**Product:** a floor-mounted hydraulic robot arm with six axes

**Who needs it and why**
- Research labs and exhibition halls want an arm that visibly lifts more than it weighs, and that they can program for force control.
- This is a premium product. Performance comes before cost.

**Targets**
- Payload 70 kg anywhere in reach, and more than the arm's own mass without its pedestal head.
- Reach from the shoulder axis to the load's centre: at least 700 mm.
- Travel: base swing 240°, upper arm from upright to level, elbow fold 100°, tool tilt ±45°.
- Speed: 60°/s at base and shoulder, 90°/s further out.
- Mass with pedestal head: 80 kg at most.
- The load stays up if oil pressure or 24 V is lost, and while a joint's control valve is changed.
- Torque can be read at every joint.
- Electronics survive dust and dripping oil.

**Must fit**
- Floor frame: 260 × 350 mm, four M12 bolts on 200 × 290 mm.
- Power unit: 210 bar, 20 L/min, ISO VG 46. It dumps its supply when its 24 V is cut. Its hoses end in ISO 16028 couplers, size 6.3 female (supply) and size 10 male (return), and a plain 10 mm drain hose.
- Control: 24 V and CAN by one M12 plug.
- Tools: ISO 9409-1-50-4-M6.
- Show load: a 33 kg dumbbell with a 25 mm bar, 34 mm shoulders, 204 mm plates, and 122 mm between the stacks.

**Making it**
- Twelve a year, by a precision turning and milling shop.
- No budget for dies or casting patterns, and no honing machine.

---

**What 70 kg at full stretch asks**

I set shoulder to elbow at 410 mm, elbow to wrist pitch at 333 mm and wrist to load at 70 mm, so the load hangs 813 mm out. That is 70 × 9.81 × 0.813 = 558 Nm at the shoulder. An estimated 38 kg of links, centred about 0.33 m out, adds 123 Nm, which makes about 680 Nm. Elbow and arm roll each see 70 × 9.81 × 0.403 = 277 Nm, or about 305 Nm with the forearm. Wrist pitch sees 48 Nm and wrist roll about 69 Nm. The base lifts nothing, but must accelerate 70 × 0.813² = 46 kg m² of load.

**Turning 270° without a gearbox**

A cylinder on an 80 mm crank could work the shoulder: with the arm level its lever is down to 57 mm, so it needs 12 kN, a 27 mm bore. But no crank swings 240°, and three axes are rolls. The shop would then make two families of joint. A vane in a round chamber serves all six axes and sits directly between two links.

Two vanes would double the torque. Vane and barrier together take 84°, though, so two pairs leave only 180 − 84 = 96° of travel. One vane leaves 276° between stops, of which I use 270°.

Torque is width × (chamber² − barrel²) / 8 × pressure. With a 116 mm chamber, 70 mm barrel and 50 mm width, 210 bar gives 1,123 Nm. I rate that at 1,000 Nm to leave room for seal friction, and use it at base and shoulder. Arm roll and elbow get 500 Nm, wrist roll 300 Nm, wrist pitch 100 Nm. Wrist roll has far more torque than it needs.

**A vane that pushes its own shaft aside**

One vane's pressure is unbalanced. In the largest size it pushes the rotor with 21 N/mm² × (58 + 35) × 50 mm = 98 kN, or 49 kN a bearing. So each rotor runs in two tapered roller bearings, back to back, which also carry the whole next link. The 32012 is good for about 125 kN static. The smallest joint has 12 kN on a 32904 good for about 17 kN, which is thin, but the payload uses only half that joint's torque. Both ratings need confirming with the supplier.

The same oil tries to part the end plates with up to 21 × π/4 × (124² − 70²) = 173 kN, counted out to the O-ring's edge. Twelve M10 bolts at 700 MPa clamp with 487 kN. Four hold the unit together; the other eight also bolt it to the link or pedestal that carries it.

Running gaps are 0.15 mm round vane and barrel, closed by bronze-filled PTFE seals on rubber cords. Stepped PTFE rings seal the barrel inside both plates, so oil can't go round behind the vane.

**Links held from one side**

A fork round each pitch joint would need a second bearing outside the drum, and would bury the encoder. The bearings already take the moment, so the drum bolts to a single cheek and drives a thick disc on its other side.

The upper link's cheek is worst off with the arm level and rolled 90°. Load and links put about 376 Nm on its foot, 88 × 20 mm: 376,000 / (88 × 20² / 6) = 64 MPa, before the gusset helps. 6061 yields near 275 MPa. Each disc sits on a hub pressed onto the rotor, where friction carries the torque and keys only clock it. Whether that grip holds at the relief valves' 230 bar has to be worked out before release.

**A wrist between two stacks of plates**

The dumbbell leaves 122 mm. The 300 Nm joint with its encoder and cover would be 141 mm long. The 100 Nm joint, from sensor cover to tool flange, is 119.4 mm, leaving 1.6 mm at the cover and 1.0 mm at the flange. Its axis stands 44 mm off the forearm's line and 118 mm ahead of the roll drum's middle. Tilted 50°, the plates stay 118 + 70 × cos 50° − 102 = 61 mm ahead of that middle. The forearm's valve block ends at 54 mm, so they clear it at every roll.

**Holding the load when the oil stops**

A friction brake at each joint would add length that the wrist doesn't have. Instead two pilot-operated holding valves lock the oil in each actuator. They sit in a valve block with its own screws, so the servo valve on top comes off while the joint stays locked.

The loaded shoulder needs 680 / 53.5 × 10 = 127 bar. A sequence valve in the inlet block vents the arm's pressure line at 170 bar, so the holding valves shut while there is still pressure to spare. Loss of 24 V dumps the power unit's supply, to the same end.

A cross-port relief valve at 230 bar caps the shoulder at 1,230 Nm. With links, the moving arm has about 28 J at 60°/s; the 550 Nm left over from gravity stops it in about 3°. Steel stops lie 3° beyond each range: the barrier on roll axes, lugs in the stator on pitch axes.

**Oil outside, cable inside**

Oil through the shafts would need high-pressure swivel seals at every joint. One pressure and one return hose loop from block to block instead, and can be changed from outside. A 3 mm cable with 24 V and CAN runs from board to board through the first five hollow rotors; each joint has its own board. Boards lie under gasketed covers, and rubber bushes close the cable holes.

All joints at full speed take 13.6 L/min of the 20 available. Beyond the base, 10.3 L/min runs through 5 mm hose at about 8.7 m/s. That is fast, and costs pressure.

**Twelve a year, from bar and billet**

Six link shapes would mean six casting patterns for a dozen arms a year. Links are milled from 6061 billet, the wrist bracket and tool parts from 7075. Inside corners in the outlines of turret and upper link have 11 mm radii for a stout cutter.

Stators are 42CrMo4 rings with the barrier left in, so no joint there can leak. The chamber isn't a full circle and there is no hone, so it is milled and polished; the largest has 6.5 mm corner radii for a cutter that reaches through. End plates are 7075, hard anodised, then lapped on one flat face. Rotors are 42CrMo4, induction hardened under the seals. The pedestal head is welded S235.

Bearings, servo and holding valves, sensors, 17-bit encoders, couplers, elbows and hoses are bought.

**Building and servicing it**

Each actuator is closed on the bench with its four ties and shimmed. A shim at one rotor shoulder sets the vane's end gaps, one at the other the bearing preload. The arm then grows outward from the pedestal, with the cable drawn through as each link goes on. A pitch actuator gets its hub and encoder only once it is on its cheek. Valve blocks and hoses follow, and the bar's clamp comes last. At the four joints with a sensor cover, board and encoder, but for the ring glued to the rotor, come off together with their mount: the base's only from below, the wrist's only with the dumbbell out, and there the board comes off first, as it covers the mount's screws. The encoders of arm roll and wrist roll are shut in the links' flanges, so there the drum must come off first. The holding valves keep its oil under pressure even with the supply dumped, so each valve block has a bleed screw on either locked side. Both are opened, with the load set down and the links propped, before block or drum is unbolted.

**Check against the brief**

- Payload 70 kg: to be tested. Torque suffices at every joint; the tightest is the shoulder, 680 of 1,000 Nm. The upper link's screwed face may open a few hundredths of a millimetre at a hard stop. The load hangs on it, so it needs thicker screws that keep it shut. That need is missed so far: their size has to be worked out, and the hub may grow.
- Payload above own mass: to be weighed. The arm is estimated at 58 to 65 kg, still under the payload.
- Reach: met, 813 mm.
- Travel: met. Base 270°, shoulder from 20° behind upright to 20° below level, elbow 115°, tilt ±50°.
- Speed: flow suffices, but lifting 70 kg at full reach and 60°/s leaves the shoulder's valve little pressure. It needs 210 × (3.36 / 7)² = 48 bar, so 210 − 127 − 48 = 35 bar remain for seals, holding valves, hoses and return. Those losses have to be summed; if they are higher, valve or hoses must grow. To be tested.
- Mass: to be weighed. The estimate is 72 to 79 kg with the head, which is close to the limit, so the pieces' masses must be added up before any is cut.
- Load stays up: the valves lock it, but seepage past the seals is unknown. To be tested; until then the arm is parked with its load set down. No one's hands may depend on seals, so a stand must go under a load caught aloft or left up for a valve change. It is missed so far, and has to be sized for load and links. The model below has neither this stand nor the upper link's thicker screws nor the wrist's two sensors; all of them hold up its release.
- Valve change under load: to be tested. The layout allows it, but seepage matters here too.
- Torque at every joint: missed. Five joints have two pressure sensors each; the wrist pitch block has none. It needs two as well; whether they clear the forearm's valve block has to be worked out.
- Dust and oil: to be tested.
- Interfaces: met for floor frame (260 × 350 mm, four 13.5 mm holes on 200 × 290 mm), power unit (13.6 of 20 L/min, couplers 6.3 male and 10 female, 10 mm nipple) and control (one M12 socket). The tool face has the standard's register and holes, but misses its 63 mm diameter: it is trimmed to 50 mm across. The buyer must still be asked whether his tools can seat on that; if not, the flange must be widened. The bar lies 17 mm above the tool face and its shoulders have a 17 mm radius, so on a plain flange one shoulder would have 17 − 17 = 0 mm of play. A relief along the flange's edge gives it 1 mm. The plates pass the wrist's cover by only 1.6 mm and the tool flange by 1.0 mm; the tolerances there are still to be worked out. The dumbbell's fit is to be tested.
- Cost: not costed.

design.py (build123d, millimetres) builds the pieces and their assembly, and ends with product, the parts list, where each made piece names the folder of its shop programs. Part 1 of 3:

FILE: design.py
"""Hydraulic arm with six single-vane rotary actuators, 210 bar, holding a dumbbell."""

import math
from collections import defaultdict
from dataclasses import dataclass
from functools import cache

from build123d import *


# ---------------------------------------------------------------- Standard sizes

PITCH = {2.5: 0.45, 3: 0.5, 4: 0.7, 5: 0.8, 6: 1.0, 8: 1.25, 10: 1.5}
CLEARANCE = {2.5: 2.7, 3: 3.4, 4: 4.5, 5: 5.5, 6: 6.6, 8: 9.0, 10: 11.0}
FINE_CLEARANCE = {4: 4.3, 6: 6.4, 8: 8.4, 10: 10.5}  # ISO 273, for the actuators' bolts
COUNTERBORE = {3: 6.0, 4: 8.0, 5: 9.5, 6: 11.0}
HEAD = {2.5: 4.5, 3: 5.5, 4: 7.0, 5: 8.5, 6: 10.0, 8: 13.0, 10: 16.0}  # ISO 4762
SOCKET = {2.5: 2.0, 3: 2.5, 4: 3.0, 5: 4.0, 6: 5.0, 8: 6.0, 10: 8.0}
SUNK_HEAD = 2.24  # ISO 10642, times the thread
DRILL_POINT, LEAD_IN = 140, 60  # included angles
ENCODER_PLAY = 0.04  # off the diameter of an encoder's seats, for retaining compound
SPIGOT_PLAY = 0.1  # off the diameter of a spigot or a pilot
RUNNING_GAP = 0.15  # round the vane and the barrel; the PTFE seals close it
END_GAP = 0.08  # at each end of the vane; its seal closes these too
POCKET_PLAY = 0.2  # along the vane's pocket, for what hardening moves; sealant fills it
VANE_PLAY, VANE_CORNER = 0.03, 1.5  # across the pocket, between ground flanks; so much rounder are the corners of the vane's foot
SHIM = 0.5  # at each of the rotor's shoulders, chosen to suit: the front one sets the end gaps alike, the rear one the bearings' preload
SEAL_PLAY = 0.1  # beside a PTFE seal, so that oil gets behind it and presses it out
BAR, RELIEF_BAR = 210, 230  # supply pressure, and the most that a stop or a blow can raise across a vane

# ---------------------------------------------------------------- Actuators
# Each has its origin in the middle of its stator: z along the shaft toward the output, y toward the valve pad.

LINK_GAP = 2  # between an actuator's front plate and the link that it turns
SPIGOT_HEIGHT = 4
VANE_STOP = 138  # degrees from the middle to the barrier
OVERRUN = 3  # from the end of a joint's range to its hard stop
TRAVEL = VANE_STOP - OVERRUN
LUG_FLANK, LUG_HEIGHT = 28, 0.7  # a stop lug's half angle, and its share of the chamber's height
SEAL_DEPTH = 3  # of the vane and barrier seals
BARREL_LEAD = (0.6, 1.5)  # the cone that opens a shaft seal
SHAFT_SEAL = (1.5, 2.2)  # thickness and width of the PTFE ring in its closed groove
SEAL_LAND, SEAL_GRIP = 1.3, 0.06  # length of the wall between groove and chamber; the ring's lip is so much larger than its bore
RING_CORD, RING_ROOM, RING_STRETCH = 1.5, (1.2, 2), 0.5  # O-rings round the rotor; depth and width of their seats
NOSE, NECK_GAP = 6.5, 0.2  # the front plate's length beyond its bearing, and the gap round the neck of a hub or nut
NECK_START, NECK_LEAD = 0.5, (0.5, 1.2)  # a neck's distance from the bearing, and the cone that opens an outer seal
OUTER_SEAL = (4.9, 2.2, 2.2)  # its groove in the plate: depth on the diameter, width, distance from the bearing
KEYWAY_RELIEF, KEYSEAT_CORNER = (3.5, 5.5), 2.2  # from the bearing, the undercut in which a hub's keyways end
CAP_GAP, CAP_GROOVE = 0.5, 2.5  # between rotor and end cap; depth of the cable's groove in the cap
DRAIN, DRAIN_UNDER, DRAIN_RING, DRAIN_PLUG, DRAIN_PLUG_SUNK = 2.5, 4, (3, 1), (3, 3), 0.8  # leak oil's way, under the valve pad
DRAIN_LEVEL = 1.5  # of a plate's drilling, from its bearing
BAND_GROOVE = (3, 1.5, 0.3)  # width, depth, and distance from the middle in widths of the stator
SPANNER_HOLE = (3, 4)  # in the lock nuts
NUT_NECK, NUT_WALL, RELIEF = 5, 7, 2.5  # a lock nut's length without thread, its wall round the thread, and the rotor's relief there
LOCK_SCREW, LOCK_DOG, PLUG_SUNK = (3, 8), (2, 1.5), 0.5  # a set screw in the nut, whose dog point enters the rotor; a plug closes its way
ROTOR_BUSH_DEPTH, ROTOR_PLUG_SQUEEZE = 20, 0.7  # from the output end of the rotor's bore; on the radius of a solid plug
ENCODER_HEIGHT = 8
NOTCH_ANGLE = -22.5  # of the cable's way, from the vane
DOWEL_ANGLE, HOUSING_DOWEL_ANGLE, DOWEL_GRIP = 22.5, 135, 0.02
HUB_SCREWS = 8
O_RING_SQUEEZE, O_RING_GROOVE = 0.75, 1.35  # depth and width of a face groove, in cords


@dataclass(frozen=True)
class Actuator:
    torque: int  # N m at 210 bar
    od: float
    face: float  # half the length over the plates
    width: float  # of the stator and its chamber
    stator_od: float
    edge: float  # chamfer of the front plate
    scallop: tuple  # radius, depth
    bolts: int
    bolt_circle: float
    bolt: tuple  # thread, length of a tie bolt, length of a mounting bolt
    shaft: float
    link_circle: float
    link_face: float  # where the link on the shaft ends
    bore: float
    spigot: float
    chamber: float
    barrel: float
    corner: float  # radius between barrier and chamber
    o_ring: tuple  # bore, cord
    pad: float  # height of the valve pad over the axis
    drain: float  # distance of the leak oil's drillings from the pad's middle
    vane: tuple  # width, floor of its pocket, corner chamfer, width of the seals
    pocket_corner: float
    vane_screw: tuple  # thread, length, grip, distance from the middle
    lip: float  # thickness of a shaft seal's lip; a small ring kinks less far, so its shoulder is lower
    web: float  # of a plate, round the barrel
    bearing: tuple  # number, outside diameter, width, width of the cup, grams
    abutment: tuple  # diameter of the cone's shoulder and of the cup's, room for the cage
    nose: float  # diameter of the front plate round its bearing
    nut: tuple  # height, pitch
    key: tuple  # DIN 6885 B: width, height, length, depth in the shaft, depth in the hub
    hub: tuple  # flange diameter, its top, boss diameter, its top
    hub_grip: float  # interference on the shaft
    cap: tuple  # diameter, thickness, middle hole, width of the cable's groove
    cap_screw: tuple  # thread, length, circle, angle
    link_screw: tuple  # thread, length, grip
    dowel: tuple  # diameter, length, how far it stands in the link
    dowel_circle: float
    housing_dowel: tuple  # the same, from the stator through the rear plate into the link that carries it
    front_dowel: tuple  # the same, from the front plate into the stator
    encoder: tuple  # bore, diameter of its rotor, outside diameter
    mount: tuple  # diameter, screw circle, angle

    @property
    def hub_start(self):
        return self.face + LINK_GAP

    @property
    def barrel_end(self):
        return self.width / 2 + self.web + 0.5

    @property
    def bearing_start(self):
        return self.width / 2 + self.web + self.abutment[2]

    @property
    def bearing_end(self):
        return self.bearing_start + self.bearing[2]

    @property
    def cone_face(self):
        return (self.shaft + self.bearing[1]) / 2

    @property
    def neck(self):
        """Of hub and lock nut; the outer seals run on it."""
        return self.bearing[1]

    @property
    def seal_bore(self):
        """Round the neck; the cup passes it freely."""
        return self.neck + 2 * NECK_GAP

    @property
    def hub_back(self):
        return self.bearing_end + NOSE + 1

    @property
    def rotor_top(self):
        return self.hub[3] - CAP_GAP

    @property
    def nut_top(self):
        return self.bearing_end + self.nut[0]

    @property
    def thread_start(self):
        return self.bearing_end + NUT_NECK

    @property
    def lock_level(self):
        return (self.thread_start + self.nut_top) / 2

    @property
    def mount_foot(self):
        return self.nut_top + 3.5

    @property
    def ring_groove(self):
        """Inner and outer diameter."""
        bore, cord = self.o_ring
        return bore + 2 * cord * (1 - O_RING_GROOVE), bore + 2 * cord

    @property
    def encoder_start(self):
        return self.nut_top + 2

    @property
    def deck(self):
        return self.encoder_start + ENCODER_HEIGHT

    @property
    def recess(self):
        """Floor of the room that a link leaves for the end cap."""
        return self.hub[3] + self.cap[1] + 1

    @property
    def cord(self):
        """The rubber cord that presses each seal out of its groove."""
        return self.vane[3] - 0.5

    @property
    def cord_room(self):
        return round(0.82 * self.cord, 1)

    @property
    def bolt_seat(self):
        return self.face - self.bolt[0] - 0.5

    @property
    def displacement(self):
        """cm3 a radian."""
        return self.width * (self.chamber**2 - self.barrel**2) / 8000

    def bolt_places(self, ties):
        """Four short ties hold the unit together; the long bolts between them also mount it."""
        return [place for k, place in enumerate(circle_of(self.bolt_circle, self.bolts)) if (k % (self.bolts // 4) == 0) == ties]

    def dowel_places(self, z, from_rear=False):
        return circle_of(self.bolt_circle, 2, 180 - HOUSING_DOWEL_ANGLE if from_rear else HOUSING_DOWEL_ANGLE, z)

    def drain_place(self, z, from_rear=False):
        return Pos(-self.drain if from_rear else self.drain, self.pad - DRAIN_UNDER, z)


A1000 = Actuator(
    torque=1000, od=155, face=54, width=50, stator_od=159, edge=3, scallop=(12, 2), bolts=12, bolt_circle=137, bolt=(10, 90, 120),
    shaft=60, link_circle=104, link_face=98, bore=24, spigot=118, chamber=116, barrel=70, corner=6.5, o_ring=(120, 2), pad=76.5, drain=7.5,
    vane=(34, 27, 4, 4), pocket_corner=4.5, vane_screw=(6, 20, 10, 10), lip=0.8, web=6, bearing=(32012, 95, 23, 17.5, 590),
    abutment=(67, 87, 4), nose=110, nut=(12, 1.5), key=(12, 8, 22, 5, 3.3), hub=(120, 78, 84, 87), hub_grip=0.08, cap=(74, 7, 18, 5),
    cap_screw=(6, 16, 48, 30), link_screw=(6, 25, 13), dowel=(8, 20, 10), dowel_circle=107, housing_dowel=(8, 50, 9), front_dowel=(8, 24, 11),
    encoder=(28, 33, 46), mount=(114, 105, 0))
A500 = Actuator(
    torque=500, od=124, face=46, width=44, stator_od=128, edge=2.5, scallop=(9, 1.5), bolts=12, bolt_circle=108, bolt=(8, 80, 100),
    shaft=45, link_circle=95, link_face=81, bore=18, spigot=92, chamber=90, barrel=58, corner=5.5, o_ring=(93, 2), pad=60.5, drain=7.5,
    vane=(28, 22.5, 3.5, 4), pocket_corner=3.5, vane_screw=(5, 16, 8, 8), lip=0.8, web=5.5, bearing=(32009, 75, 20, 15.5, 340),
    abutment=(52, 68, 4), nose=88, nut=(11, 1.5), key=(10, 8, 16, 5, 3.3), hub=(107, 67, 66, 73), hub_grip=0.08, cap=(58, 5, 13, 4),
    cap_screw=(5, 12, 34, 30), link_screw=(5, 16, 8.5), dowel=(6, 14, 7), dowel_circle=85, housing_dowel=(6, 40, 8), front_dowel=(6, 18, 8),
    encoder=(28, 33, 46), mount=(91, 83, 0))
A300 = Actuator(
    torque=300, od=105, face=35, width=34, stator_od=109, edge=2, scallop=(8, 1.2), bolts=12, bolt_circle=93, bolt=(6, 60, 75),
    shaft=35, link_circle=66, link_face=67.5, bore=14, spigot=79, chamber=76, barrel=46, corner=4.5, o_ring=(80, 2), pad=50.5, drain=7.5,
    vane=(23, 17.5, 3, 3), pocket_corner=3.5, vane_screw=(4, 16, 9, 6.5), lip=1, web=5.5, bearing=(32907, 55, 14, 11.5, 120),
    abutment=(40, 50, 3), nose=66, nut=(11, 1.5), key=(8, 7, 14, 4, 3.3), hub=(76, 55, 50, 59.5), hub_grip=0.06, cap=(44, 5, 10, 4),
    cap_screw=(4, 12, 26, 30), link_screw=(4, 12, 5), dowel=(6, 12, 5), dowel_circle=66, housing_dowel=(5, 32, 6.5), front_dowel=(5, 16, 7),
    encoder=(28, 33, 46), mount=(77, 67, 0))
# The wrist pitch actuator lies between the dumbbell's plates
A100 = Actuator(
    torque=100, od=80, face=27, width=24, stator_od=82, edge=1, scallop=(7, 0.7), bolts=12, bolt_circle=68, bolt=(4, 45, 60),
    shaft=20, link_circle=48, link_face=55, bore=8, spigot=58, chamber=56, barrel=36, corner=3.5, o_ring=(59, 1.5), pad=38, drain=5.5,
    vane=(18, 13.5, 2, 2.5), pocket_corner=2.5, vane_screw=(3, 12, 7, 5.1), lip=1.1, web=4.5, bearing=(32904, 37, 12, 9, 56),
    abutment=(24, 33, 2.5), nose=48, nut=(10, 1), key=(5, 5, 12, 3, 2.3), hub=(58, 44.5, 34, 48.5), hub_grip=0.05, cap=(28, 3, 4, 0),
    cap_screw=(3, 10, 14, 45), link_screw=(4, 12, 6), dowel=(4, 10, 5), dowel_circle=48, housing_dowel=(4, 28, 5.5), front_dowel=(4, 14, 6),
    encoder=(12, 18, 32), mount=(57, 48, -30))

# Encoder, board and cover behind each actuator
MOUNT_SCREW, MOUNT_GRIP = (3, 10), 3.2
BOARD_D, BOARD_T, BOARD_HOLE, BOARD_LIFT = 60, 1.6, 14, 2
BOARD_CIRCLE, BOARD_SCREW, BOARD_SCREW_ANGLE = 53, (2.5, 6), 60
HARNESS_ANGLE, BUS_ANGLE, PLUG_RADIUS, PLUG_LEVEL = 95, 147, 25, BOARD_T + 2.2
BUS_OUT_AT, ENCODER_PLUG_AT = (12, 0), (-7, -19)
LEAD_HOLE_AT, LEAD_HOLE = (0, -19), 5  # open to the board's edge, so that the encoder's lead goes in with its plug on
BUS_CABLE, HARNESS, SENSOR_LEAD, ENCODER_LEAD = 3, 3, 2, 2.3
COVER_D, COVER_BORE, COVER_HEIGHT, COVER_TOP = 77, 61, 13, 2.5
COVER_CIRCLE, COVER_SCREW, COVER_GRIP = 69, (3, 12), 7
COVER_GASKET = (0.5, 0.4)  # its thickness, free and squeezed
BUSH_HOLE, BUSH_LENGTH = 10, 8  # the plugs pass the hole; a split bush then grips the cable

# ---------------------------------------------------------------- Links

SHOULDER_LEAN, ELBOW_BEND, WRIST_BEND = 45, 78, -45
LIMITS = {"base": (-TRAVEL, TRAVEL), "shoulder": (-20, 110), "arm roll": (-TRAVEL, TRAVEL),
          "elbow": (-10, 115), "wrist roll": (-TRAVEL, TRAVEL), "wrist pitch": (-50, 50)}
VANE_LEAD = 45  # in an arm, the vane stands so far forward of it
CABLE_SLOT, CABLE_ROOM = 9, 6
CUTTER_BLEND = 11  # inside corners of the outlines
LEDGE = 6  # how far a cheek reaches down its disc


@dataclass(frozen=True)
class Yoke:
    """A disc on a roll actuator's shaft, with the cheek that carries the next pitch actuator. Its origin is the roll actuator's."""
    on: Actuator
    holds: Actuator
    rise: float  # to the pitch axis
    shift: float  # of the pitch actuator along its axis
    radius: float
    chamfer: float
    cheek: float
    width: float  # of the cheek's foot
    toe: float  # where the gusset meets the disc; None without one
    gusset_angle: float = 54
    notch: float = -90  # the end cap is turned so far under it
    screws: tuple = (6, 7, 0, 1, 2)  # of the hub's eight, counted from the pitch axis, those in the open disc
    long_screw: tuple = None  # the other three, sunk in the gusset at the cheek's foot: thread, length, grip, counterbore
    offset: float = 0  # y of the pitch axis
    turn: float = 0  # of the pitch actuator's valve pad, from the back over the top

    @property
    def seat(self):
        return self.shift - self.holds.face

    @property
    def long_screws(self):
        return [k for k in range(HUB_SCREWS) if self.long_screw and k not in self.screws]

    @property
    def centre(self):
        return Pos(self.shift, self.offset, self.rise)

    @property
    def housing(self):
        return self.centre * PITCH_AXIS * Rot(0, 0, self.turn)


TURRET = Yoke(A1000, A1000, rise=192, shift=0, radius=76, chamfer=5, cheek=23, width=112, toe=-2, long_screw=(6, 40, 28, 12))
UPPER_LINK = Yoke(A500, A500, rise=167, shift=0, radius=59, chamfer=3, cheek=20, width=88, toe=-16, long_screw=(5, 35, 27.5, 10))
# The wrist's offset keeps the dumbbell's plates clear of the forearm's valve block at every pitch and roll
WRIST_BRACKET = Yoke(A300, A100, rise=118, shift=18, radius=45, chamfer=1.5, cheek=12, width=90, toe=None, notch=0, screws=(6, 7, 0, 1, 2, 4), offset=-44, turn=217)


@dataclass(frozen=True)
class Arm:
    """A disc on a pitch actuator's shaft, a faceted beam, and the flange that carries the next roll actuator. x is the pitch axis, z runs along it."""
    on: Actuator
    holds: Actuator
    reach: float  # to the middle of the roll actuator
    radius: float
    chamfer: float
    crown: tuple  # a point (x, z) of the outer face, and its slope
    flat: float  # width of that face
    facet: float  # drop of the facets beside it
    width: float
    inner: tuple  # x of the inner face at the neck, and its slope
    neck: tuple  # z and radius where the flange's cone starts
    rim: tuple  # z and radius where it ends
    crease: float
    blend: float
    pocket: tuple  # width, depth
    room: float  # in the flange, behind the encoder

    @property
    def end(self):
        return self.reach - self.holds.face

    @property
    def clear(self):
        return self.on.stator_od / 2 + 2.5

    @property
    def inner_plane(self):
        """The inner face: its y runs back toward the disc, its z out of the metal."""
        x, slope = self.inner
        return Plane((x, 0, self.neck[0]), x_dir=(0, 1, 0), z_dir=(-1, 0, -tan(slope)))

    @property
    def board_seat(self):
        """The roll actuator's rear is shut in the flange, so its board lies in the pocket, plugs toward the window."""
        return self.inner_plane.location * Pos(0, POCKET_START + POCKET_LENGTH / 2, -self.pocket[1]) * Rot(0, 0, POCKET_BOARD_TURN)

    @property
    def floor(self):
        """Of the room in the flange."""
        return self.reach - self.holds.deck - self.room

    @property
    def harness_mouth(self):
        return facing((0, COVER_D / 2 + 1, self.floor + BUSH_HOLE / 2 + 1), (0, 1, 0))

    @property
    def cover_length(self):
        """It reaches the edge at the drum."""
        return math.floor(2 * (self.neck[0] - self.clear) / cos(self.inner[1])) / 2 - LINK_COVER_MARGIN

    @property
    def bus_mouth(self):
        """In the chute's end, of the hole that takes the bus cable into the pocket."""
        x, y = BUS_WAY
        return facing((x, y, round(math.sqrt(self.clear**2 - y**2)) + CHUTE_DEPTH), (0, 0, -1))


LOWER_LINK = Arm(A1000, A500, reach=243, radius=77, chamfer=8, crown=(85, 72, 24), flat=54, facet=25, width=108, inner=(2, 17),
                 neck=(150, 44), rim=(178, 62), crease=4, blend=4, pocket=(68, 26), room=13)
FOREARM = Arm(A500, A300, reach=212, radius=59, chamfer=5, crown=(73, 56, 18), flat=40, facet=22, width=88, inner=(3, 20),
              neck=(131, 36), rim=(155, 52), crease=4, blend=4, pocket=(62, 20), room=10.5)
LINK_COVER_T, LINK_COVER_MARGIN, LINK_COVER_RIM, LINK_COVER_CORNER, LINK_COVER_SCREW = 1.5, 3, 9, 4, (3, 8)
LINK_GASKET = (1.5, 1)  # its thickness, free and squeezed
POCKET_START, POCKET_LENGTH, POCKET_CORNER = 5.5, BOARD_D + 0.6, 8.5  # along the inner face, from the neck
WINDOW_AT, WINDOW, WINDOW_DEPTH = 23, (24, 48), 18  # from the flange's room into the pocket
POCKET_BOARD_TURN, BOARD_PAD, PAD_BLEND = 150, 7, 8.2
BUS_WAY, BUS_WAY_LENGTH, CHUTE_WIDTH, CHUTE_DEPTH = (33, -24), 24, 11, 8

# The tool flange, ISO 9409-1-50-4-M6, and the bar's clamp on it
FLANGE_D, FLANGE_WIDTH, FLANGE_REGISTER, FLANGE_CIRCLE, FLANGE_SCREW, FLANGE_DOWEL = 63, 50, (31.5, 6), 50, (6, 16), (6, 12, 8)
FLANGE_DISC, FLANGE_UNDER, FLANGE_REACH = 38, 43, 53
FLANGE_RELIEF = (5, 1)  # width and depth, along the edge under the bar's shoulder
BAR_D, BAR_HEIGHT, SADDLE_BASE, CLAMP_GAP = 25, 17, 6.5, 1
CLAMP_LENGTH, CLAMP_HEIGHT, CLAMP_SCREW, CLAMP_GRIP, CLAMP_SCREWS_APART = 24, 18, (6, 20), 8, 36

# ---------------------------------------------------------------- Valve blocks
# Each has its origin in the middle of the stator's pad: z outward, x round the drum, y toward the actuator's rear.

FOOT = 4
PORT_THREAD, PORT_DEPTH = (12, 1.5), 14.25  # ISO 9974, for a stud of 12 with a face seal
RETURN_THREAD = (16, 1.5)  # the same, for the return's coupler
SMALL_THREAD, SMALL_DEPTH = (8, 1), 9.5  # gallery plugs and the wrist's hoses
FEED_THREAD, FEED_DEPTH = (6, 1), 7.5  # sensors, and plugs of the feed drillings
FINE_THREAD, FINE_DEPTH = (4, 0.5), 4.5  # plugs of the finest drillings
LAND_PLAY = 0.04  # H8/f7
LAND_CORD, LAND_SQUEEZE, LAND_STRETCH = 1, 0.8, 0.1
SENSOR_BOSS, SENSOR_WAY = (10, 12, 6), 3
GALLERY = 7


@dataclass(frozen=True)
class Cartridge:
    """A screw-in valve and its stepped cavity."""
    thread: tuple
    lands: tuple  # diameter of each reamed land, and the depth at which it begins
    head: tuple  # diameter, height
    thread_depth: float = 8
    land: tuple = (5, 3)  # length of a land, and the place of the O-ring on it


@dataclass(frozen=True)
class Valve:
    """A two-stage servo valve, and the core of the block under it."""
    screws: tuple  # pattern
    screw: tuple  # thread, length
    port_circle: float
    port: float
    body: tuple
    motor: tuple  # diameter, height of the torque motor's cap
    grams: int
    block: float
    face: float  # height of the plinth that the valve stands on
    plinth: tuple  # its length, and its width at the ends
    control: float  # distance from the middle of the stator's ports, at the holding valves' noses
    waist: float  # of the drillings at their waists
    pilots: float  # and of those at their pilots
    foot: tuple
    rings: tuple  # O-rings of the control ports and of the drain
    levels: tuple  # height of the relief valve, of the holding valves, and of the drillings from these to the servo valve
    bleed: tuple  # the small bleed screw's distance from the middle, its height, and the drilling behind it
    way: float  # diameter of the cross drillings
    block_screws: tuple  # pattern of the block's own screws
    block_screw: tuple  # thread, length, grip
    dowels: tuple  # they fit one way only
    dowel: tuple  # diameter, length, how far it stands in the stator
    holding: Cartridge
    relief: Cartridge


VALVE = Valve((23.8, 26.2), (4, 25), 12, 3.5, (34, 40, 16), (25, 18), 190, block=31,  # ISO 10372-01-01
              face=38, plinth=(70, 12), control=15, waist=25, pilots=34, foot=(88, 33), rings=((6, 1), (10, 1)), levels=(7, 22.5, 33.5), bleed=(30, 7, 2.5), way=4,
              block_screws=(34, 16), block_screw=(4, 40, 33.5), dowels=((-12, 13), (12, 13)), dowel=(3, 8, 4),
              holding=Cartridge((12, 1), ((9, 12), (7, 22)), (15, 5)), relief=Cartridge((10, 1), ((7, 31),), (13, 12)))
SMALL_VALVE = Valve((13, 20), (3, 16), 8, 2.5, (20, 28, 10), (15, 16), 92, block=25,
                    face=34, plinth=(68, 8), control=11, waist=19, pilots=26, foot=(68, 22), rings=((3, 1), (8, 1)), levels=(6, 18.5, 27.5), bleed=(20, 7.5, 2), way=3,
                    block_screws=(24, 14), block_screw=(3, 35, 30.5), dowels=((-6, -8), (-6, 8)), dowel=(2.5, 6, 3),
                    holding=Cartridge((10, 1), ((7, 9.5), (5, 17.5)), (12, 4), 7, (4, 2.5)), relief=Cartridge((8, 1), ((5, 24.5),), (10, 8), 7, (4, 2.5)))


@dataclass(frozen=True)
class CrossBlock:
    """A block across a drum, with the pressure gallery at one end and the return gallery at the other."""
    width: float
    ports: tuple  # x of each port on a gallery
    galleries: float  # their spacing
    tank: int  # the side of the return
    tank_end: float  # x where that half ends
    levels: tuple = (13.5, 17.5)  # height of the galleries and of the pilot drillings


@dataclass(frozen=True)
class ForkBlock:
    """A block along a drum: a tongue under the valve, and two prongs over the link, pressure at +x and return at -x."""
    tongue: tuple  # width, how far it reaches forward
    width: float
    start: float
    end: float
    notch: tuple  # width, where it starts
    ports: tuple  # y of each port on a prong
    cross: tuple  # y of the cross drillings for pressure and return
    levels: tuple = (21, 13.5, 12)  # height of the pressure feed, of the return feed and of both galleries
    tank: int = -1

    @property
    def prong(self):
        return (self.width + self.notch[0]) / 4


@dataclass(frozen=True)
class EndBlock:
    """The last block of the line, with one port at each end."""
    ends: tuple  # y of the return's and of the pressure's
    gallery: float  # y of the drilling that feeds the pilots
    tank: int = -1


BASE_BLOCK = CrossBlock(96, (-16,), 68, tank=-1, tank_end=24)
PITCH_BLOCK = CrossBlock(104, (-21, 21), 82, tank=1, tank_end=44)
UPPER_BLOCK = ForkBlock((54, 32), 104, 24, 106, (36, 50), (52, 86), (30, 38))
FORE_BLOCK = ForkBlock((54, 54), 104, 16, 86, (36, 38), (58,), (22, 28))
FORE_BLOCK_TAP = 46  # y of the wrist's return port
WRIST_BLOCK = EndBlock((-17, 25), 13)
BLOCK_CORNER, TONGUE_RELIEF = 6.5, 4.5  # radii
END_BLOCK_CHAMFER = 5.5  # clears the forearm's block at the wrist roll's stop

# The inlet block lies on the -x end of the base's block, over both galleries, and has the same origin
INLET, INLET_TOP, INLET_NOTCH = (52, 104, 52), 43, (14, 20)  # the notch clears the base block's cartridges
INLET_VALVES_AT, INLET_LEVELS, INLET_WAY, INLET_RING = 22, (0, 31), 6, (8, 1.5)  # from the joint; height of the supply and of the drain
INLET_SCREWS, INLET_SCREWS_LEVEL, INLET_SCREW = (38, 14.5), 16.25, (4, 55, 47.5)  # thread, length, grip
INLET_DOWELS, INLET_DOWEL = (43, 26), (4, 10, 5)
SEQUENCE_VALVE, SEQUENCE_BAR = Cartridge((16, 1.5), ((11, 16), (9, 34)), (20, 22)), 170
RETURN_RELIEF, RETURN_BAR = Cartridge((16, 1.5), ((11, 16),), (20, 18)), 15

# Swivel elbows and hose ends: thread, hexagon, height, height of the outlet, reach of the nose, length to the hose, hose
ELBOW = (PORT_THREAD, 19, 35, 23, 32, 88, 11)
TALL_ELBOW = (PORT_THREAD, 19, 58, 46, 32, 88, 11)
SMALL_ELBOW = (SMALL_THREAD, 12, 21, 13, 16, 42, 6)
SENSOR_D, SENSOR_LENGTH = 11, 22

# ---------------------------------------------------------------- Pedestal and load

PEDESTAL, PEDESTAL_BACK, PEDESTAL_HEIGHT = (260, 350), 65, 60  # only the pedestal's head is built
PEDESTAL_TOP, PEDESTAL_CORNER, SKIRT = 15, 1, 8
ANCHORS, ANCHOR_HOLE, ANCHOR_SLEEVE = (200, 290), 13.5, (22, 4)  # for M12 bolts into the pedestal's frame
ADAPTER_D, ADAPTER_HEIGHT, ADAPTER_PILOT = 150, 10, (120, 3)
PEDESTAL_CABLE_HOLE = (0, 139.5)
SOCKET_AT, SOCKET_THREAD = (60, 24), (16, 1.5)  # in the rear skirt

DUMBBELL_SHIFT, DUMBBELL_GAP, DUMBBELL_LENGTH = 13, 122, 580
WEIGHT_D, WEIGHT_T, WEIGHT_FACE, WEIGHTS = 204, 27, 170, 3
COLLAR, BAR_SHOULDER = (58, 14), (34, 4)


# ---------------------------------------------------------------- Features


def sin(degrees):
    return math.sin(math.radians(degrees))


def cos(degrees):
    return math.cos(math.radians(degrees))


def tan(degrees):
    return math.tan(math.radians(degrees))


def polar(radius, angle, z=0):
    return Vector(radius * cos(angle), radius * sin(angle), z)


def tangent_point(start, centre, radius, side):
    """Where a line from start touches a circle."""
    way = start - centre
    return centre + (way.normalized() * radius).rotate(Axis.Z, side * math.degrees(math.acos(radius / way.length)))


def corners(spacing):
    return [Pos(x * spacing[0] / 2, y * spacing[1] / 2) for x in (-1, 1) for y in (-1, 1)]


def circle_of(d, count, start=0, z=0):
    return [Pos(polar(d / 2, start + 360 / count * k, z)) for k in range(count)]


def chamfered(profile):
    """The points of a closed outline whose corners are (r, z) or (r, z, chamfer)."""
    points = []
    for k, (r, z, *size) in enumerate(profile):
        ways = [(Vector(*profile[j % len(profile)][:2]) - Vector(r, z)).normalized() for j in (k - 1, k + 1)]
        points += [(r + way.X * size[0], z + way.Y * size[0]) for way in ways] if size else [(r, z)]
    return points


def half_section(profile):
    """A sketch to revolve about z."""
    with BuildSketch(Plane.XZ) as sketch:
        Polygon(*chamfered(profile), align=None)
    return sketch.sketch


def slot(start, end, width, plane):
    """A sketch of a slot between two centres."""
    start, end = Vector(start), Vector(end)
    way = end - start
    with BuildSketch(plane) as sketch:
        with Locations((start + end) / 2):
            SlotCenterToCenter(way.length, width, rotation=math.degrees(math.atan2(way.Y, way.X)))
    return sketch.sketch


def drilled(d, depth):
    return (("drill", d, depth),)


def spotfaced(d, depth):
    return (("flat", d, depth),)


def tapped(thread, depth):
    d, pitch = thread if isinstance(thread, tuple) else (thread, PITCH[thread])
    return ("drill", round((d - pitch) * 20) / 20, depth + 2 * pitch), ("tap", d, depth, pitch)


def screw_thread(thread, length, grip):
    return tapped(thread, length - grip + 1.2)


def reamed(d, depth):
    return ("drill", round(d - 0.2, 1), depth + 1), ("ream", d, depth)


def led_in(d, depth):
    """The cone that takes an O-ring into a bore of d."""
    return (("lead", d + 1, depth),)


def ring_seat(size):
    bore, cord = size
    return spotfaced(bore + 2 * cord, O_RING_SQUEEZE * cord)


def hole_point(kind, d):
    return d / 2 / tan({"drill": DRILL_POINT, "lead": LEAD_IN}[kind] / 2) if kind in ("drill", "lead") else 0


def counterbored(thread, seat, depth):
    return spotfaced(COUNTERBORE[thread], seat) + drilled(CLEARANCE[thread], depth)


def countersunk(thread, depth):
    return drilled(CLEARANCE[thread], depth) + (("sink", SUNK_HEAD * thread, SUNK_HEAD * thread / 2),)


@cache
def hole_room(steps):
    with BuildPart() as room:
        for kind, d, depth, *_ in steps:
            rim = [] if kind == "sink" else [(d / 2, -depth)]
            revolve(half_section([(0, 0), (d / 2, 0), *rim, (0, -depth - hole_point(kind, d))]), Axis.Z)
    return room.part


class SteppedHole(BasePartObject):
    """A hole down -z at each location, of steps such as tapped() and counterbored() give. The builder keeps a table of them."""

    def __init__(self, builder, steps):
        vars(builder).setdefault("hole_table", []).extend((place, steps) for place in Locations((0, 0, 0)).local_locations)
        super().__init__(hole_room(steps), mode=Mode.SUBTRACT)


def with_holes(builder):
    """The finished piece, with its hole table for the shop."""
    piece = builder.part
    piece.holes = vars(builder).get("hole_table", [])
    return piece


def facing(at, way):
    """The place of a hole's mouth, whose z points out of the metal."""
    return Plane(at, z_dir=way).location


# ---------------------------------------------------------------- Actuator pieces


def valve_of(a):
    return SMALL_VALVE if a is A100 else VALVE


def pad_of(a):
    return Pos(0, a.pad, 0) * Rot(-90, 0, 0)


def both_ways(half):
    """A profile from its upper half."""
    return half + [(r, -z, *size) for r, z, *size in reversed(half)]


def stator_profile(a):
    return both_ways([(a.barrel / 2 + RUNNING_GAP, a.width / 2), (a.stator_od / 2, a.width / 2, 1)])


def band_grooves(a):
    """The two grooves round a stator: diameter of the floor, and both ends."""
    width, depth, share = BAND_GROOVE
    return [(a.stator_od - 2 * depth, (z - width / 2, z + width / 2)) for z in (round(share * a.width), -round(share * a.width)) if a is not A100]


def groove_section(floor, ends, outside):
    return half_section([(floor / 2, ends[0]), (outside / 2, ends[0]), (outside / 2, ends[1]), (floor / 2, ends[1])])


def barrier_slot(a):
    """Width, the distance of its floor from the axis, and how far its legs run along the faces."""
    return a.vane[3], a.barrel / 2 + SEAL_DEPTH + a.cord_room, round((a.ring_groove[0] - a.vane[3]) / 2, 1)


def lug_angles(stops):
    """Where a stator's lugs lie; stops are the vane's angles from its middle."""
    return [-90 - stop - side * LUG_FLANK for side, stop in zip((-1, 1), stops)]


def wedge(a, flank):
    """A sketch along x, on whose flanks the vane lies flat."""
    apex = a.vane[0] / 2 / sin(flank)
    with BuildSketch() as sketch:
        Polygon((apex, 0), (a.od, (apex - a.od) * tan(flank)), (a.od, (a.od - apex) * tan(flank)), align=None)
    return sketch.sketch


@cache
def make_stator(a, stops, tank):
    """The black middle ring: oil chamber, barrier and valve pad. Its z points to the rear.
    On a pitch axis two lugs stop the vane before the links meet; oil passes under them."""
    valve, flank, end = valve_of(a), 180 - VANE_STOP, a.width / 2
    width, floor, leg = barrier_slot(a)
    barrier = wedge(a, flank)
    with BuildSketch() as lug:
        add(wedge(a, LUG_FLANK))
        Circle((a.chamber - LUG_HEIGHT * (a.chamber - a.barrel)) / 2, mode=Mode.SUBTRACT)
    with BuildPart() as stator:
        revolve(half_section(stator_profile(a)), Axis.Z)
        for groove in band_grooves(a):
            revolve(groove_section(*groove, a.stator_od), Axis.Z, mode=Mode.SUBTRACT)
        with BuildSketch() as chamber:
            add(Circle(a.chamber / 2, mode=Mode.PRIVATE), rotation=90)
            add(barrier, rotation=90, mode=Mode.SUBTRACT)
            for angle in lug_angles(stops):
                add(lug.sketch, rotation=angle, mode=Mode.SUBTRACT)
            fillet(chamber.vertices().filter_by(lambda v: math.hypot(v.X, v.Y) > a.chamber / 2 - 1), a.corner)
            Rectangle(width, floor, align=(Align.CENTER, Align.MIN))
        extrude(amount=a.width, both=True, mode=Mode.SUBTRACT)
        for side in (1, -1):
            extrude(slot((0, 0), (0, leg), width, Plane.XY.offset(side * end)), -side * (SEAL_DEPTH + a.cord_room), mode=Mode.SUBTRACT)
            with Locations(facing(a.drain_place(side * end, from_rear=True).position, (0, 0, side))):
                SteppedHole(stator, drilled(DRAIN, end + 0.5))
        split(bisect_by=Plane(pad_of(a)), keep=Keep.BOTTOM)
        with Locations((0, 0, end)), PolarLocations(a.bolt_circle / 2, a.bolts):
            SteppedHole(stator, drilled(FINE_CLEARANCE[a.bolt[0]], a.width + 1))
        with Locations(*a.dowel_places(end, from_rear=True)):
            SteppedHole(stator, reamed(a.housing_dowel[0], a.width + 1))
        with Locations(Rot(0, 180, 0) * pad_of(a)):
            with GridLocations(*valve.block_screws, 2, 2):
                SteppedHole(stator, screw_thread(*valve.block_screw))
            with Locations(*valve.dowels):
                SteppedHole(stator, reamed(valve.dowel[0], valve.dowel[2] + 0.5))
            with GridLocations(2 * valve.control, 0, 2, 1):  # the ports open in the barrier's flanks
                SteppedHole(stator, drilled(valve.port, a.pad - a.vane[0] / 2 / sin(flank) - (valve.control - valve.port / 2) / tan(flank) + 2))
            with Locations((a.drain, tank * valve.port_circle / 2)):
                SteppedHole(stator, drilled(DRAIN - 0.5, DRAIN_UNDER))
    return with_holes(stator)


def shaft_seal_groove(a):
    """Its diameter and both ends. A land parts it from the chamber."""
    start = a.width / 2 + SEAL_LAND
    return a.barrel + 2 * (SHAFT_SEAL[0] + RING_ROOM[0]), (start, start + SHAFT_SEAL[1])


def outer_seal_groove(a):
    depth, width, start = OUTER_SEAL
    return a.neck + depth, (a.bearing_end + start, a.bearing_end + start + width)


def plate_profile(a, rear):
    seat, ledge, land, inner = a.bearing[1] / 2, a.abutment[1] / 2, a.barrel / 2 + 0.1, a.width / 2
    lip, step_at, cup_end = a.barrel / 2 + a.lip, sum(shaft_seal_groove(a)[1]) / 2, a.bearing_start + a.bearing[3]
    if rear:
        spigot, step, top = (a.spigot - SPIGOT_PLAY) / 2, a.face + SPIGOT_HEIGHT, a.mount_foot
        outside = [(a.od / 2, a.face, 1), (spigot, a.face), (spigot, step), (a.mount[0] / 2, step + 1), (a.mount[0] / 2, top, 0.5)]
    else:
        top = a.bearing_end + NOSE
        outside = [(a.od / 2, a.face, a.edge), (a.nose / 2, a.face), (a.nose / 2, top, 0.5)]
    room = inner + a.web if ledge > land else a.barrel_end + 0.5
    return [(lip, inner), (a.od / 2, inner, 0.5), *outside, (a.seal_bore / 2 + 0.5, top), (a.seal_bore / 2, top - 1.2),
            (a.seal_bore / 2, cup_end + 1), (seat, cup_end), (seat, a.bearing_start), (ledge, a.bearing_start), (ledge, room), (land, room),
            (land, step_at), (lip, step_at)]


def drain_mouths(a, rear):
    """In a plate's face, and in its rim, from where a plugged drilling runs to the bearing's room."""
    at = a.drain_place(a.width / 2, rear).position
    return facing(at, (0, 0, -1)), facing((at.X, a.od / 2, a.bearing_start - DRAIN_LEVEL), (0, 1, 0))


def lock_mouths(a):
    """In a rear plate's nose, over the lock nut's set screw on each axis of this size."""
    angles = sorted({axle.lock_angle for axle in AXLES if axle.size is a})
    return [facing(polar(a.mount[0] / 2, angle, a.lock_level), polar(1, angle)) for angle in angles]


@cache
def make_plate(a, rear):
    """A scalloped end plate, with z pointing away from the stator. It lies on one flat face, lapped after anodising, and on two dowels."""
    radius, depth = a.scallop
    inner, thread = a.width / 2, a.bolt[0]
    thickness = a.face - inner
    with BuildPart() as plate:
        revolve(half_section(plate_profile(a, rear)), Axis.Z)
        for groove in (shaft_seal_groove(a), outer_seal_groove(a)):
            revolve(groove_section(*groove, a.barrel), Axis.Z, mode=Mode.SUBTRACT)
        with BuildSketch():
            with PolarLocations(a.od / 2 + radius - depth, a.bolts, 180 / a.bolts):
                Circle(radius)
        extrude(amount=a.face, mode=Mode.SUBTRACT)
        with BuildSketch(Plane.XY.offset(inner)):  # O-ring groove
            Circle(a.ring_groove[1] / 2)
            Circle(a.ring_groove[0] / 2, mode=Mode.SUBTRACT)
        extrude(amount=O_RING_SQUEEZE * a.o_ring[1], mode=Mode.SUBTRACT)
        if rear:
            with Locations((0, 0, a.face)):
                with Locations(*a.bolt_places(ties=True)):
                    SteppedHole(plate, tapped(thread, thickness + 2 * PITCH[thread]))
                with Locations(*a.bolt_places(ties=False)):
                    SteppedHole(plate, drilled(FINE_CLEARANCE[thread], thickness + 1))
            with Locations((0, 0, a.mount_foot)), PolarLocations(a.mount[1] / 2, 3, a.mount[2]):
                SteppedHole(plate, tapped(MOUNT_SCREW[0], MOUNT_SCREW[1] - MOUNT_GRIP + 1))
            with Locations(*lock_mouths(a)):
                SteppedHole(plate, drilled(tapped(FINE_THREAD, 0)[0][1], (a.mount[0] - a.seal_bore) / 2 + 0.5) + tapped(FINE_THREAD, PLUG_SUNK + FINE_DEPTH)[1:])
        else:
            with Locations((0, 0, a.face)), PolarLocations(a.bolt_circle / 2, a.bolts):
                SteppedHole(plate, spotfaced(HEAD[thread] + 0.5, a.face - a.bolt_seat) + drilled(FINE_CLEARANCE[thread], thickness + 1))
        d, length, proud = a.front_dowel
        with Locations(*a.dowel_places(inner, rear)), Locations(Rot(180, 0, 0)):
            SteppedHole(plate, reamed(d - DOWEL_GRIP, thickness + 1 if rear else length - proud + 1))
        face, rim = drain_mouths(a, rear)
        with Locations(face):
            SteppedHole(plate, ring_seat(DRAIN_RING) + drilled(DRAIN - 0.5, rim.position.Z - inner))
        with Locations(rim):
            way = math.ceil(a.od / 2 - math.sqrt(a.abutment[1] ** 2 / 4 - (a.drain + DRAIN / 2) ** 2))
            SteppedHole(plate, drilled(DRAIN, way) + tapped(DRAIN_PLUG[0], DRAIN_PLUG_SUNK + DRAIN_PLUG[1] + 0.8)[1:])
    return with_holes(plate)


def shaft_seal_profile(a):
    (thickness, width), bore = SHAFT_SEAL, a.barrel / 2
    lip, end = bore + a.lip + SEAL_GRIP / 2, SEAL_LAND + width - SEAL_PLAY
    return [(bore, 0), (lip, 0), (lip, SEAL_LAND), (bore + thickness, SEAL_LAND), (bore + thickness, end), (bore, end, 0.2)]


@cache
def make_shaft_seal(a):
    """A stepped ring, kinked into the plate's closed groove, where an O-ring presses it onto the barrel. Its lip fills the gap between land
    and barrel up to the plate's face, so no oil gets round behind the vane's and the barrier's seals. It is of their PTFE."""
    with BuildPart() as seal:
        revolve(half_section(shaft_seal_profile(a)), Axis.Z)
    return seal.part


def rotor_diameters(a):
    """Bearing journals (k5), hub seat, encoder seat and thread relief."""
    return a.shaft + 0.02, a.shaft - 0.02, a.encoder[0] - ENCODER_PLAY, a.shaft - 1.5 * a.nut[1]


def rotor_profile(a):
    journal, seat, tail, relief = (d / 2 for d in rotor_diameters(a))
    barrel, shoulder, end = a.barrel / 2, a.bearing_start - SHIM, a.bearing_end
    middle = both_ways([(journal, shoulder), (a.abutment[0] / 2, shoulder), (a.abutment[0] / 2, a.barrel_end),
                        (barrel - BARREL_LEAD[0], a.barrel_end), (barrel, a.barrel_end - BARREL_LEAD[1])])
    return [(a.bore / 2, a.rotor_top, 0.5), (seat, a.rotor_top, 0.8), (seat, end), (journal, end), *middle,
            (journal, RELIEF - a.thread_start), (relief, RELIEF - a.thread_start), (relief, -a.thread_start), (a.shaft / 2, -a.thread_start),
            (a.shaft / 2, -a.nut_top, 0.7 * a.nut[1]), (tail, -a.nut_top), (tail, -a.deck, 0.5), (a.bore / 2, -a.deck, 0.5)]


def vane_screw_places(a, x):
    spread = a.vane_screw[3]
    return [facing((x, y, z), (1, 0, 0)) for y in (-spread, spread) for z in (-a.width / 4, a.width / 4)]


@cache
def make_rotor(a):
    """The hollow shaft; its vane and one of its keys lie toward +x. The barrel runs on into both plates, so the shaft seals
    close the chamber's corners, and pass thread and keyseats without touching them."""
    width, floor, *_ = a.vane
    key, _, length, depth, _ = a.key
    with BuildPart() as rotor:
        revolve(half_section(rotor_profile(a)), Axis.Z)
        with BuildSketch(Plane.YZ.offset(floor)):
            RectangleRounded(width, a.width + POCKET_PLAY, a.pocket_corner)
        extrude(amount=a.barrel, mode=Mode.SUBTRACT)
        for side in (1, -1):
            with BuildSketch(Plane.YZ.offset(side * (a.shaft / 2 - depth))), Locations((0, a.rotor_top)):  # it ends short of the hub's O-ring
                RectangleRounded(key, 2 * (length + KEYSEAT_CORNER), KEYSEAT_CORNER)
            extrude(amount=side * key, mode=Mode.SUBTRACT)
        with Locations(facing((-a.shaft / 2, 0, -a.lock_level), (-1, 0, 0))):  # for the dog of the nut's set screw
            SteppedHole(rotor, spotfaced(LOCK_DOG[0] + 0.1, LOCK_DOG[1]))
        thread, screw, grip, _ = a.vane_screw
        with Locations(*vane_screw_places(a, floor)):
            SteppedHole(rotor, tapped(thread, screw - grip + 1.6 * PITCH[thread]))
        thread, screw, circle, angle = a.cap_screw
        with Locations((0, 0, a.rotor_top)), PolarLocations(circle / 2, 4, angle):
            SteppedHole(rotor, tapped(thread, screw - a.cap[1] + 1.6 * PITCH[thread]))
    return with_holes(rotor)


@cache
def make_vane(a):
    """Its foot sits in the rotor's pocket."""
    width, floor, corner, seal = a.vane
    thread, _, grip, _ = a.vane_screw
    tip, end, groove = a.chamber / 2 - RUNNING_GAP, a.width / 2 - END_GAP, SEAL_DEPTH + a.cord_room
    with BuildPart() as vane:
        with BuildSketch() as outline:
            Circle(tip)
            with Locations((floor, 0)):
                Rectangle(tip, width - VANE_PLAY, align=(Align.MIN, Align.CENTER), mode=Mode.INTERSECT)
            chamfer(outline.vertices().filter_by(lambda v: v.X > floor + 1 and abs(v.Y) > 1), corner)
            chamfer(outline.vertices().filter_by(lambda v: v.X < floor + 1), 0.3)
        extrude(amount=end, both=True)
        with BuildSketch(Plane.YZ):
            Rectangle(a.od, a.od)
            RectangleRounded(width, a.width, a.pocket_corner + VANE_CORNER, mode=Mode.SUBTRACT)
        extrude(amount=a.barrel / 2, mode=Mode.SUBTRACT)
        with BuildSketch(Plane.XZ):
            Rectangle(2 * a.chamber, 2 * a.width)
            Rectangle(a.chamber - 2 * groove, a.width - 2 * groove, mode=Mode.SUBTRACT)
        extrude(amount=seal / 2, both=True, mode=Mode.SUBTRACT)
        with Locations(*vane_screw_places(a, tip)):
            SteppedHole(vane, counterbored(thread, tip - floor - grip, tip - floor + 1))
    return with_holes(vane)


def u_seal(a, edge, legs):
    """A U as wide as the chamber, with its sealing edge at x = edge and its legs' ends at x = legs; a rubber cord backs all three sides."""
    back = edge + math.copysign(SEAL_DEPTH, legs - edge)
    with BuildPart() as piece:
        with BuildSketch(Plane.XZ) as outline:
            with Locations(((edge + legs) / 2, 0)):
                Rectangle(abs(edge - legs), a.width)
            with Locations(((back + legs) / 2, 0)):
                Rectangle(abs(back - legs), a.width - 2 * SEAL_DEPTH, mode=Mode.SUBTRACT)
            fillet(outline.vertices().filter_by(lambda v: abs(v.X - back) < 0.1), 1.5)
        extrude(amount=(a.vane[3] - SEAL_PLAY) / 2, both=True)
    return with_holes(piece)


@cache
def make_vane_seal(a):
    """It bears on the chamber's wall and on both plates."""
    return u_seal(a, math.sqrt(a.chamber**2 - a.vane[3] ** 2) / 2, a.vane[1])


@cache
def make_barrier_seal(a):
    """It bears on the rotor's barrel and on both plates."""
    return u_seal(a, a.barrel / 2, barrier_slot(a)[2])


def neck_profile(a):
    """Hub and lock nut bear on a cone alone, and have an O-ring on the shaft there. The outer seal runs on their hardened and ground neck."""
    end, seat, start = a.bearing_end, a.shaft / 2 + RING_ROOM[0], a.bearing_end + NECK_START
    return [(seat, end + RING_ROOM[1]), (seat, end, 0.3), (a.cone_face / 2, end), (a.cone_face / 2, start), (a.neck / 2 - NECK_LEAD[0], start), (a.neck / 2, start + NECK_LEAD[1])]


def hub_bore(a):
    return round(rotor_diameters(a)[1] - a.hub_grip, 2)


def hub_profile(a):
    flange, seat, boss, top = a.hub
    boss, bore = (boss - SPIGOT_PLAY) / 2, hub_bore(a) / 2
    return [(bore, a.bearing_end + RING_ROOM[1], 0.3), *neck_profile(a), (a.neck / 2, a.hub_back), (flange / 2, a.hub_back, 0.5), (flange / 2, seat, 1),
            (boss, seat), (boss, top, 0.8), (bore, top, 0.5)]


def keyway(a):
    """Length over both keyways of the hub, and their width."""
    return a.shaft + 2 * a.key[4], a.key[0]


def keyway_relief(a):
    """Its diameter and both ends."""
    return math.ceil(math.hypot(*keyway(a)) + 0.3), tuple(a.bearing_end + z for z in KEYWAY_RELIEF)


def covers_bolts(a):
    return a.hub[0] > a.bolt_circle - HEAD[a.bolt[0]]


@cache
def make_hub(a):
    """Pressed onto the rotor, where friction carries the torque and two keys clock it."""
    thread, thickness = a.link_screw[0], a.hub[1] - a.hub_back
    with BuildPart() as hub:
        revolve(half_section(hub_profile(a)), Axis.Z)
        revolve(groove_section(*keyway_relief(a), a.bore), Axis.Z, mode=Mode.SUBTRACT)
        with BuildSketch(Plane.XY.offset(a.bearing_end + KEYWAY_RELIEF[1])):
            Rectangle(*keyway(a))
            if covers_bolts(a):  # notches pass the mounting bolts
                with Locations(*a.bolt_places(ties=False)):
                    Circle(HEAD[a.bolt[0]] / 2 + 0.5)
        extrude(amount=a.hub[3], mode=Mode.SUBTRACT)
        with Locations((0, 0, a.hub[1])):
            with PolarLocations(a.link_circle / 2, HUB_SCREWS):
                SteppedHole(hub, tapped(thread, thickness + 2 * PITCH[thread]))
            with PolarLocations(a.dowel_circle / 2, 2, DOWEL_ANGLE):
                SteppedHole(hub, reamed(a.dowel[0] - DOWEL_GRIP, thickness + 1.5))
    return with_holes(hub)


def nut_profile(a):
    plain, wall = a.shaft / 2 + SPIGOT_PLAY, a.shaft / 2 + NUT_WALL
    return [(plain, a.bearing_end + RING_ROOM[1]), *neck_profile(a), (a.neck / 2, a.thread_start, 0.2), (wall, a.thread_start), (wall, a.nut_top, 0.5),
            (a.shaft / 2, a.nut_top), (a.shaft / 2, a.thread_start), (plain, a.thread_start)]


def lock_screw_mouth(a):
    return facing((a.shaft / 2 + NUT_WALL, 0, a.lock_level), (1, 0, 0))

@cache
def make_lock_nut(a):
    """It clamps the rear cone and its shim to the rotor's shoulder."""
    with BuildPart() as nut:
        revolve(half_section(nut_profile(a)), Axis.Z)
        with Locations((0, 0, a.nut_top)), PolarLocations((a.shaft + NUT_WALL) / 2, 4, 45):
            SteppedHole(nut, drilled(*SPANNER_HOLE))
        with Locations(lock_screw_mouth(a)):
            SteppedHole(nut, tapped(LOCK_SCREW[0], NUT_WALL + 2 * PITCH[LOCK_SCREW[0]]))
    return with_holes(nut)


def cap_profile(a):
    d, thickness, hole, _ = a.cap
    return [(hole / 2, 0, 0.3), (d / 2, 0, 0.3), (d / 2, thickness, 0.5), (hole / 2, thickness, 0.3)]


@cache
def make_end_cap(a):
    """It stands clear of the rotor's end, and clamps hub, cone and shim to the rotor's shoulder; the cable leaves along its groove."""
    d, thickness, _, notch = a.cap
    thread, _, circle, angle = a.cap_screw
    with BuildPart() as cap:
        revolve(half_section(cap_profile(a)), Axis.Z)
        if notch:
            extrude(slot((0, 0), polar(d, NOTCH_ANGLE), notch, Plane.XY.offset(thickness)), -CAP_GROOVE, mode=Mode.SUBTRACT)
        with Locations((0, 0, thickness)), PolarLocations(circle / 2, 4, angle):
            SteppedHole(cap, countersunk(thread, thickness + 1))
    return with_holes(cap)


def mount_profile(a):
    outside, seat = max(a.mount[0], COVER_D) / 2, a.encoder[2] / 2
    pilot, under, rim = (a.seal_bore - SPIGOT_PLAY) / 2, a.nut_top + 0.5, COVER_BORE / 2 - 0.05
    return [(seat - 1.5, under), (pilot, under, 0.3), (pilot, a.mount_foot), (outside, a.mount_foot, 0.5), (outside, a.deck, 0.5), (rim, a.deck),
            (rim, a.deck + BOARD_LIFT, 0.3), (seat, a.deck + BOARD_LIFT, 0.4), (seat, a.encoder_start), (seat - 1.5, a.encoder_start)]


@cache
def make_sensor_mount(a):
    """It covers the lock nut, and carries the encoder's stator and, on three pads, the board."""
    with BuildPart() as mount:
        revolve(half_section(mount_profile(a)), Axis.Z)
        with BuildSketch(Plane.XY.offset(a.deck)):
            Circle(COVER_D / 2)
            with PolarLocations(BOARD_CIRCLE / 2, 3, BOARD_SCREW_ANGLE):
                Rectangle(24, 6, mode=Mode.SUBTRACT)
        extrude(amount=BOARD_LIFT, mode=Mode.SUBTRACT)
        height = a.deck - a.mount_foot
        with Locations((0, 0, a.deck)):
            with PolarLocations(a.mount[1] / 2, 3):
                SteppedHole(mount, counterbored(MOUNT_SCREW[0], height - MOUNT_GRIP, height + 1))
            with PolarLocations(COVER_CIRCLE / 2, 3, BOARD_SCREW_ANGLE):
                SteppedHole(mount, tapped(COVER_SCREW[0], height + 2 * PITCH[COVER_SCREW[0]] if COVER_CIRCLE > a.seal_bore else COVER_SCREW[1] - COVER_GRIP + 1))
        with Locations((0, 0, a.deck + BOARD_LIFT)), PolarLocations(BOARD_CIRCLE / 2, 3, BOARD_SCREW_ANGLE):
            SteppedHole(mount, tapped(BOARD_SCREW[0], BOARD_SCREW[1] - BOARD_T + 0.8))
    return with_holes(mount)


COVER_PROFILE = [(0, COVER_HEIGHT - COVER_TOP), (COVER_BORE / 2, COVER_HEIGHT - COVER_TOP), (COVER_BORE / 2, 0, 0.5),
                 (COVER_D / 2, 0, 0.3), (COVER_D / 2, COVER_HEIGHT, 1), (0, COVER_HEIGHT)]


def cover_mouth(angle):
    return facing(polar(COVER_D / 2, angle, COVER_HEIGHT / 2), polar(1, angle))


@cache
def make_sensor_cover():
    """Two holes in its rim let the bus cable and the valve's harness out, each through a bush."""
    with BuildPart() as cover:
        revolve(half_section(COVER_PROFILE), Axis.Z)
        with Locations(cover_mouth(HARNESS_ANGLE), cover_mouth(BUS_ANGLE)):
            SteppedHole(cover, drilled(BUSH_HOLE, (COVER_D - COVER_BORE) / 2 + 1))
        with Locations((0, 0, COVER_HEIGHT)), PolarLocations(COVER_CIRCLE / 2, 3, BOARD_SCREW_ANGLE):
            SteppedHole(cover, counterbored(COVER_SCREW[0], COVER_HEIGHT - COVER_GRIP, COVER_HEIGHT + 1))
    return with_holes(cover)


@cache
def make_cover_gasket():
    """Under each sensor cover."""
    with BuildPart() as gasket:
        with BuildSketch():
            Circle(COVER_D / 2)
            Circle(COVER_BORE / 2, mode=Mode.SUBTRACT)
            with PolarLocations(COVER_CIRCLE / 2, 3, BOARD_SCREW_ANGLE):
                Circle(CLEARANCE[COVER_SCREW[0]] / 2, mode=Mode.SUBTRACT)
        extrude(amount=COVER_GASKET[0])
    return gasket.part


@cache
def make_joint_board():
    """One controller a joint: CAN, encoder, valve coil and two pressure inputs."""
    with BuildPart() as board:
        with BuildSketch():
            Circle(BOARD_D / 2)
            Circle(BOARD_HOLE / 2, mode=Mode.SUBTRACT)
            SlotCenterPoint((LEAD_HOLE_AT[0], -BOARD_D / 2), LEAD_HOLE_AT, LEAD_HOLE, mode=Mode.SUBTRACT)
            with PolarLocations(BOARD_CIRCLE / 2, 3, BOARD_SCREW_ANGLE):
                Circle(CLEARANCE[BOARD_SCREW[0]] / 2, mode=Mode.SUBTRACT)
        extrude(amount=BOARD_T)
    return board.part


# ---------------------------------------------------------------- Links

PITCH_AXIS = Rot(0, 90, 0)  # an actuator that lies along a link's x
ROTOR_IN_ARM = PITCH_AXIS * Rot(0, 0, 180 + VANE_LEAD)
ROTOR_IN_YOKE = Rot(0, 0, -90)  # the vane points forward
ROTOR_IN_HAND = PITCH_AXIS * Rot(0, 0, 90)  # the vane points to the wrist's back


@cache
def hub_room(a, notch=0, slots=()):
    """What a link leaves free for hub, end cap and cable, in the rotor's frame. A slot is its reach and its floor."""
    flange, seat, boss, _ = a.hub
    sight = [(a.shaft / 2, a.recess), (a.shaft / 2, a.link_face + 1), (0, a.link_face + 1)] if a.recess < a.link_face else [(0, a.recess)]
    with BuildPart() as room:
        revolve(half_section([(0, a.hub_start), (flange / 2 + 1, a.hub_start), (flange / 2 + 0.5, a.hub_start + 0.5), (flange / 2 + 0.5, seat),
                              (boss / 2 + 0.6, seat), (boss / 2, seat + 0.6), (boss / 2, a.recess), *sight]), Axis.Z)
        for reach, floor in slots:
            extrude(slot((0, 0), polar(reach, NOTCH_ANGLE + notch), CABLE_SLOT, Plane.XY.offset(a.hub_start)), floor - a.hub_start)
    return room.part


def hub_screw_places(a, z, which=range(HUB_SCREWS)):
    return [circle_of(a.link_circle, HUB_SCREWS, z=z)[k] for k in which]


def dowel_mouths(a):
    return [Pos(polar(a.dowel_circle / 2, DOWEL_ANGLE + turn, a.hub[1])) * Rot(180, 0, 0) for turn in (0, 180)]


def housing_dowel_hole(a):
    d, _, in_link = a.housing_dowel
    return reamed(d, in_link + 1)


def hub_screw_hole(a):
    thread, _, grip = a.link_screw
    wall = a.link_face - a.hub[1]
    return counterbored(thread, wall - grip, wall + 1)


@cache
def make_yoke(yoke):
    """Turret, upper link or wrist bracket."""
    a, b = yoke.on, yoke.holds
    top, back, half = a.link_face, yoke.seat - yoke.cheek, yoke.width / 2
    pitch_axis = yoke.housing
    with BuildPart() as link:
        with BuildSketch(Plane.YZ.offset(back)) as cheek:
            if yoke.offset:
                centre, front, rear = Vector(yoke.offset, yoke.rise), Vector(-half - CUTTER_BLEND, top), Vector(half, top + LEDGE)
                Polygon(front, (half, top), rear, tangent_point(rear, centre, b.od / 2, 1), tangent_point(front, centre, b.od / 2, -1), align=None)
            with Locations((yoke.offset, yoke.rise)):
                Circle(b.od / 2)
                if not yoke.offset:
                    Rectangle(yoke.width, yoke.rise - top, align=(Align.CENTER, Align.MAX))
                    fillet(cheek.vertices().filter_by(lambda v: top + 1 < v.Y < yoke.rise - 1), CUTTER_BLEND)
        extrude(amount=yoke.cheek)
        revolve(half_section([(0, a.hub_start), (yoke.radius, a.hub_start, yoke.chamfer), (yoke.radius, top), (0, top)]), Axis.Z)
        if yoke.toe is not None:
            with BuildSketch(Plane.XY.offset(top)) as ledge:
                Circle(yoke.radius)
                Rectangle(-back, yoke.width, align=(Align.MAX, Align.CENTER))
                fillet(ledge.vertices().filter_by(lambda v: back + 1 < v.X < 0), CUTTER_BLEND)
            extrude(amount=-LEDGE)
            with BuildSketch(Plane.XZ) as gusset:
                Polygon((yoke.seat, top - 1), (yoke.toe + 10, top - 1), (yoke.toe + 10, top), (yoke.toe, top),
                        (yoke.seat, top + (yoke.toe - yoke.seat) * tan(yoke.gusset_angle)), align=None)
                fillet(gusset.vertices().filter_by(lambda v: abs(v.X - yoke.toe) < 0.1), CUTTER_BLEND)
            extrude(amount=half, both=True)
            with Locations(pitch_axis):  # the gusset cradles the drum
                Cylinder(b.od / 2 + 1, 2 * b.face, mode=Mode.SUBTRACT)
                Cylinder(b.stator_od / 2 + 2, b.width + 4, mode=Mode.SUBTRACT)
        with Locations(ROTOR_IN_YOKE):
            add(hub_room(a, yoke.notch, ((yoke.radius, a.recess),)), mode=Mode.SUBTRACT)
        spigot = half_section([(0, -b.face), (b.spigot / 2 + 0.6, -b.face), (b.spigot / 2, -b.face - 0.6), (b.spigot / 2, -b.face - yoke.cheek), (0, -b.face - yoke.cheek)])
        revolve(pitch_axis * spigot, Axis(pitch_axis), mode=Mode.SUBTRACT)
        with Locations(pitch_axis * Pos(0, 0, -b.face)), Locations(*b.bolt_places(ties=False)):
            SteppedHole(link, tapped(b.bolt[0], yoke.cheek + 2 * PITCH[b.bolt[0]]))
        with Locations(pitch_axis), Locations(*b.dowel_places(-b.face)):
            SteppedHole(link, housing_dowel_hole(b))
        with Locations(*hub_screw_places(a, top + LEDGE, yoke.screws)):  # two of them cut the gusset's toe
            SteppedHole(link, tuple((kind, d, depth + LEDGE) for kind, d, depth in hub_screw_hole(a)))
        if yoke.long_screw:
            thread, _, grip, bore = yoke.long_screw
            mouth = yoke.rise - b.spigot / 2 + 1
            with Locations(*hub_screw_places(a, mouth, yoke.long_screws)):
                SteppedHole(link, spotfaced(bore, mouth - a.hub[1] - grip) + drilled(CLEARANCE[thread], mouth - a.hub[1] + 1))
            with BuildSketch(Plane.XY.offset(yoke.rise)):  # a notch in the cheek's top passes the middle one and its driver
                Rectangle(a.link_circle + bore + 1, bore + 1)
            extrude(amount=b.od, mode=Mode.SUBTRACT)
        with Locations(ROTOR_IN_YOKE), Locations(*dowel_mouths(a)):
            SteppedHole(link, reamed(a.dowel[0], a.dowel[2] + 1))
    return with_holes(link)


def cover_screw_places(arm):
    """On the arm's inner face."""
    ends = LINK_COVER_MARGIN + 7, LINK_COVER_MARGIN + arm.cover_length - 7
    return [Pos(side * (arm.pocket[0] + LINK_COVER_RIM) / 2, y) for side in (-1, 1) for y in ends]


def cable_chute(arm):
    """Start and end (y, z) of the slot that leads from the hub, past the drum, to the hole into the arm's pocket."""
    reach, angle, mouth = arm.on.hub[0] / 2 + 2.5, VANE_LEAD + NOTCH_ANGLE, arm.bus_mouth.position
    return (-reach * sin(angle), reach * cos(angle)), (mouth.Y, mouth.Z - CHUTE_WIDTH / 2)
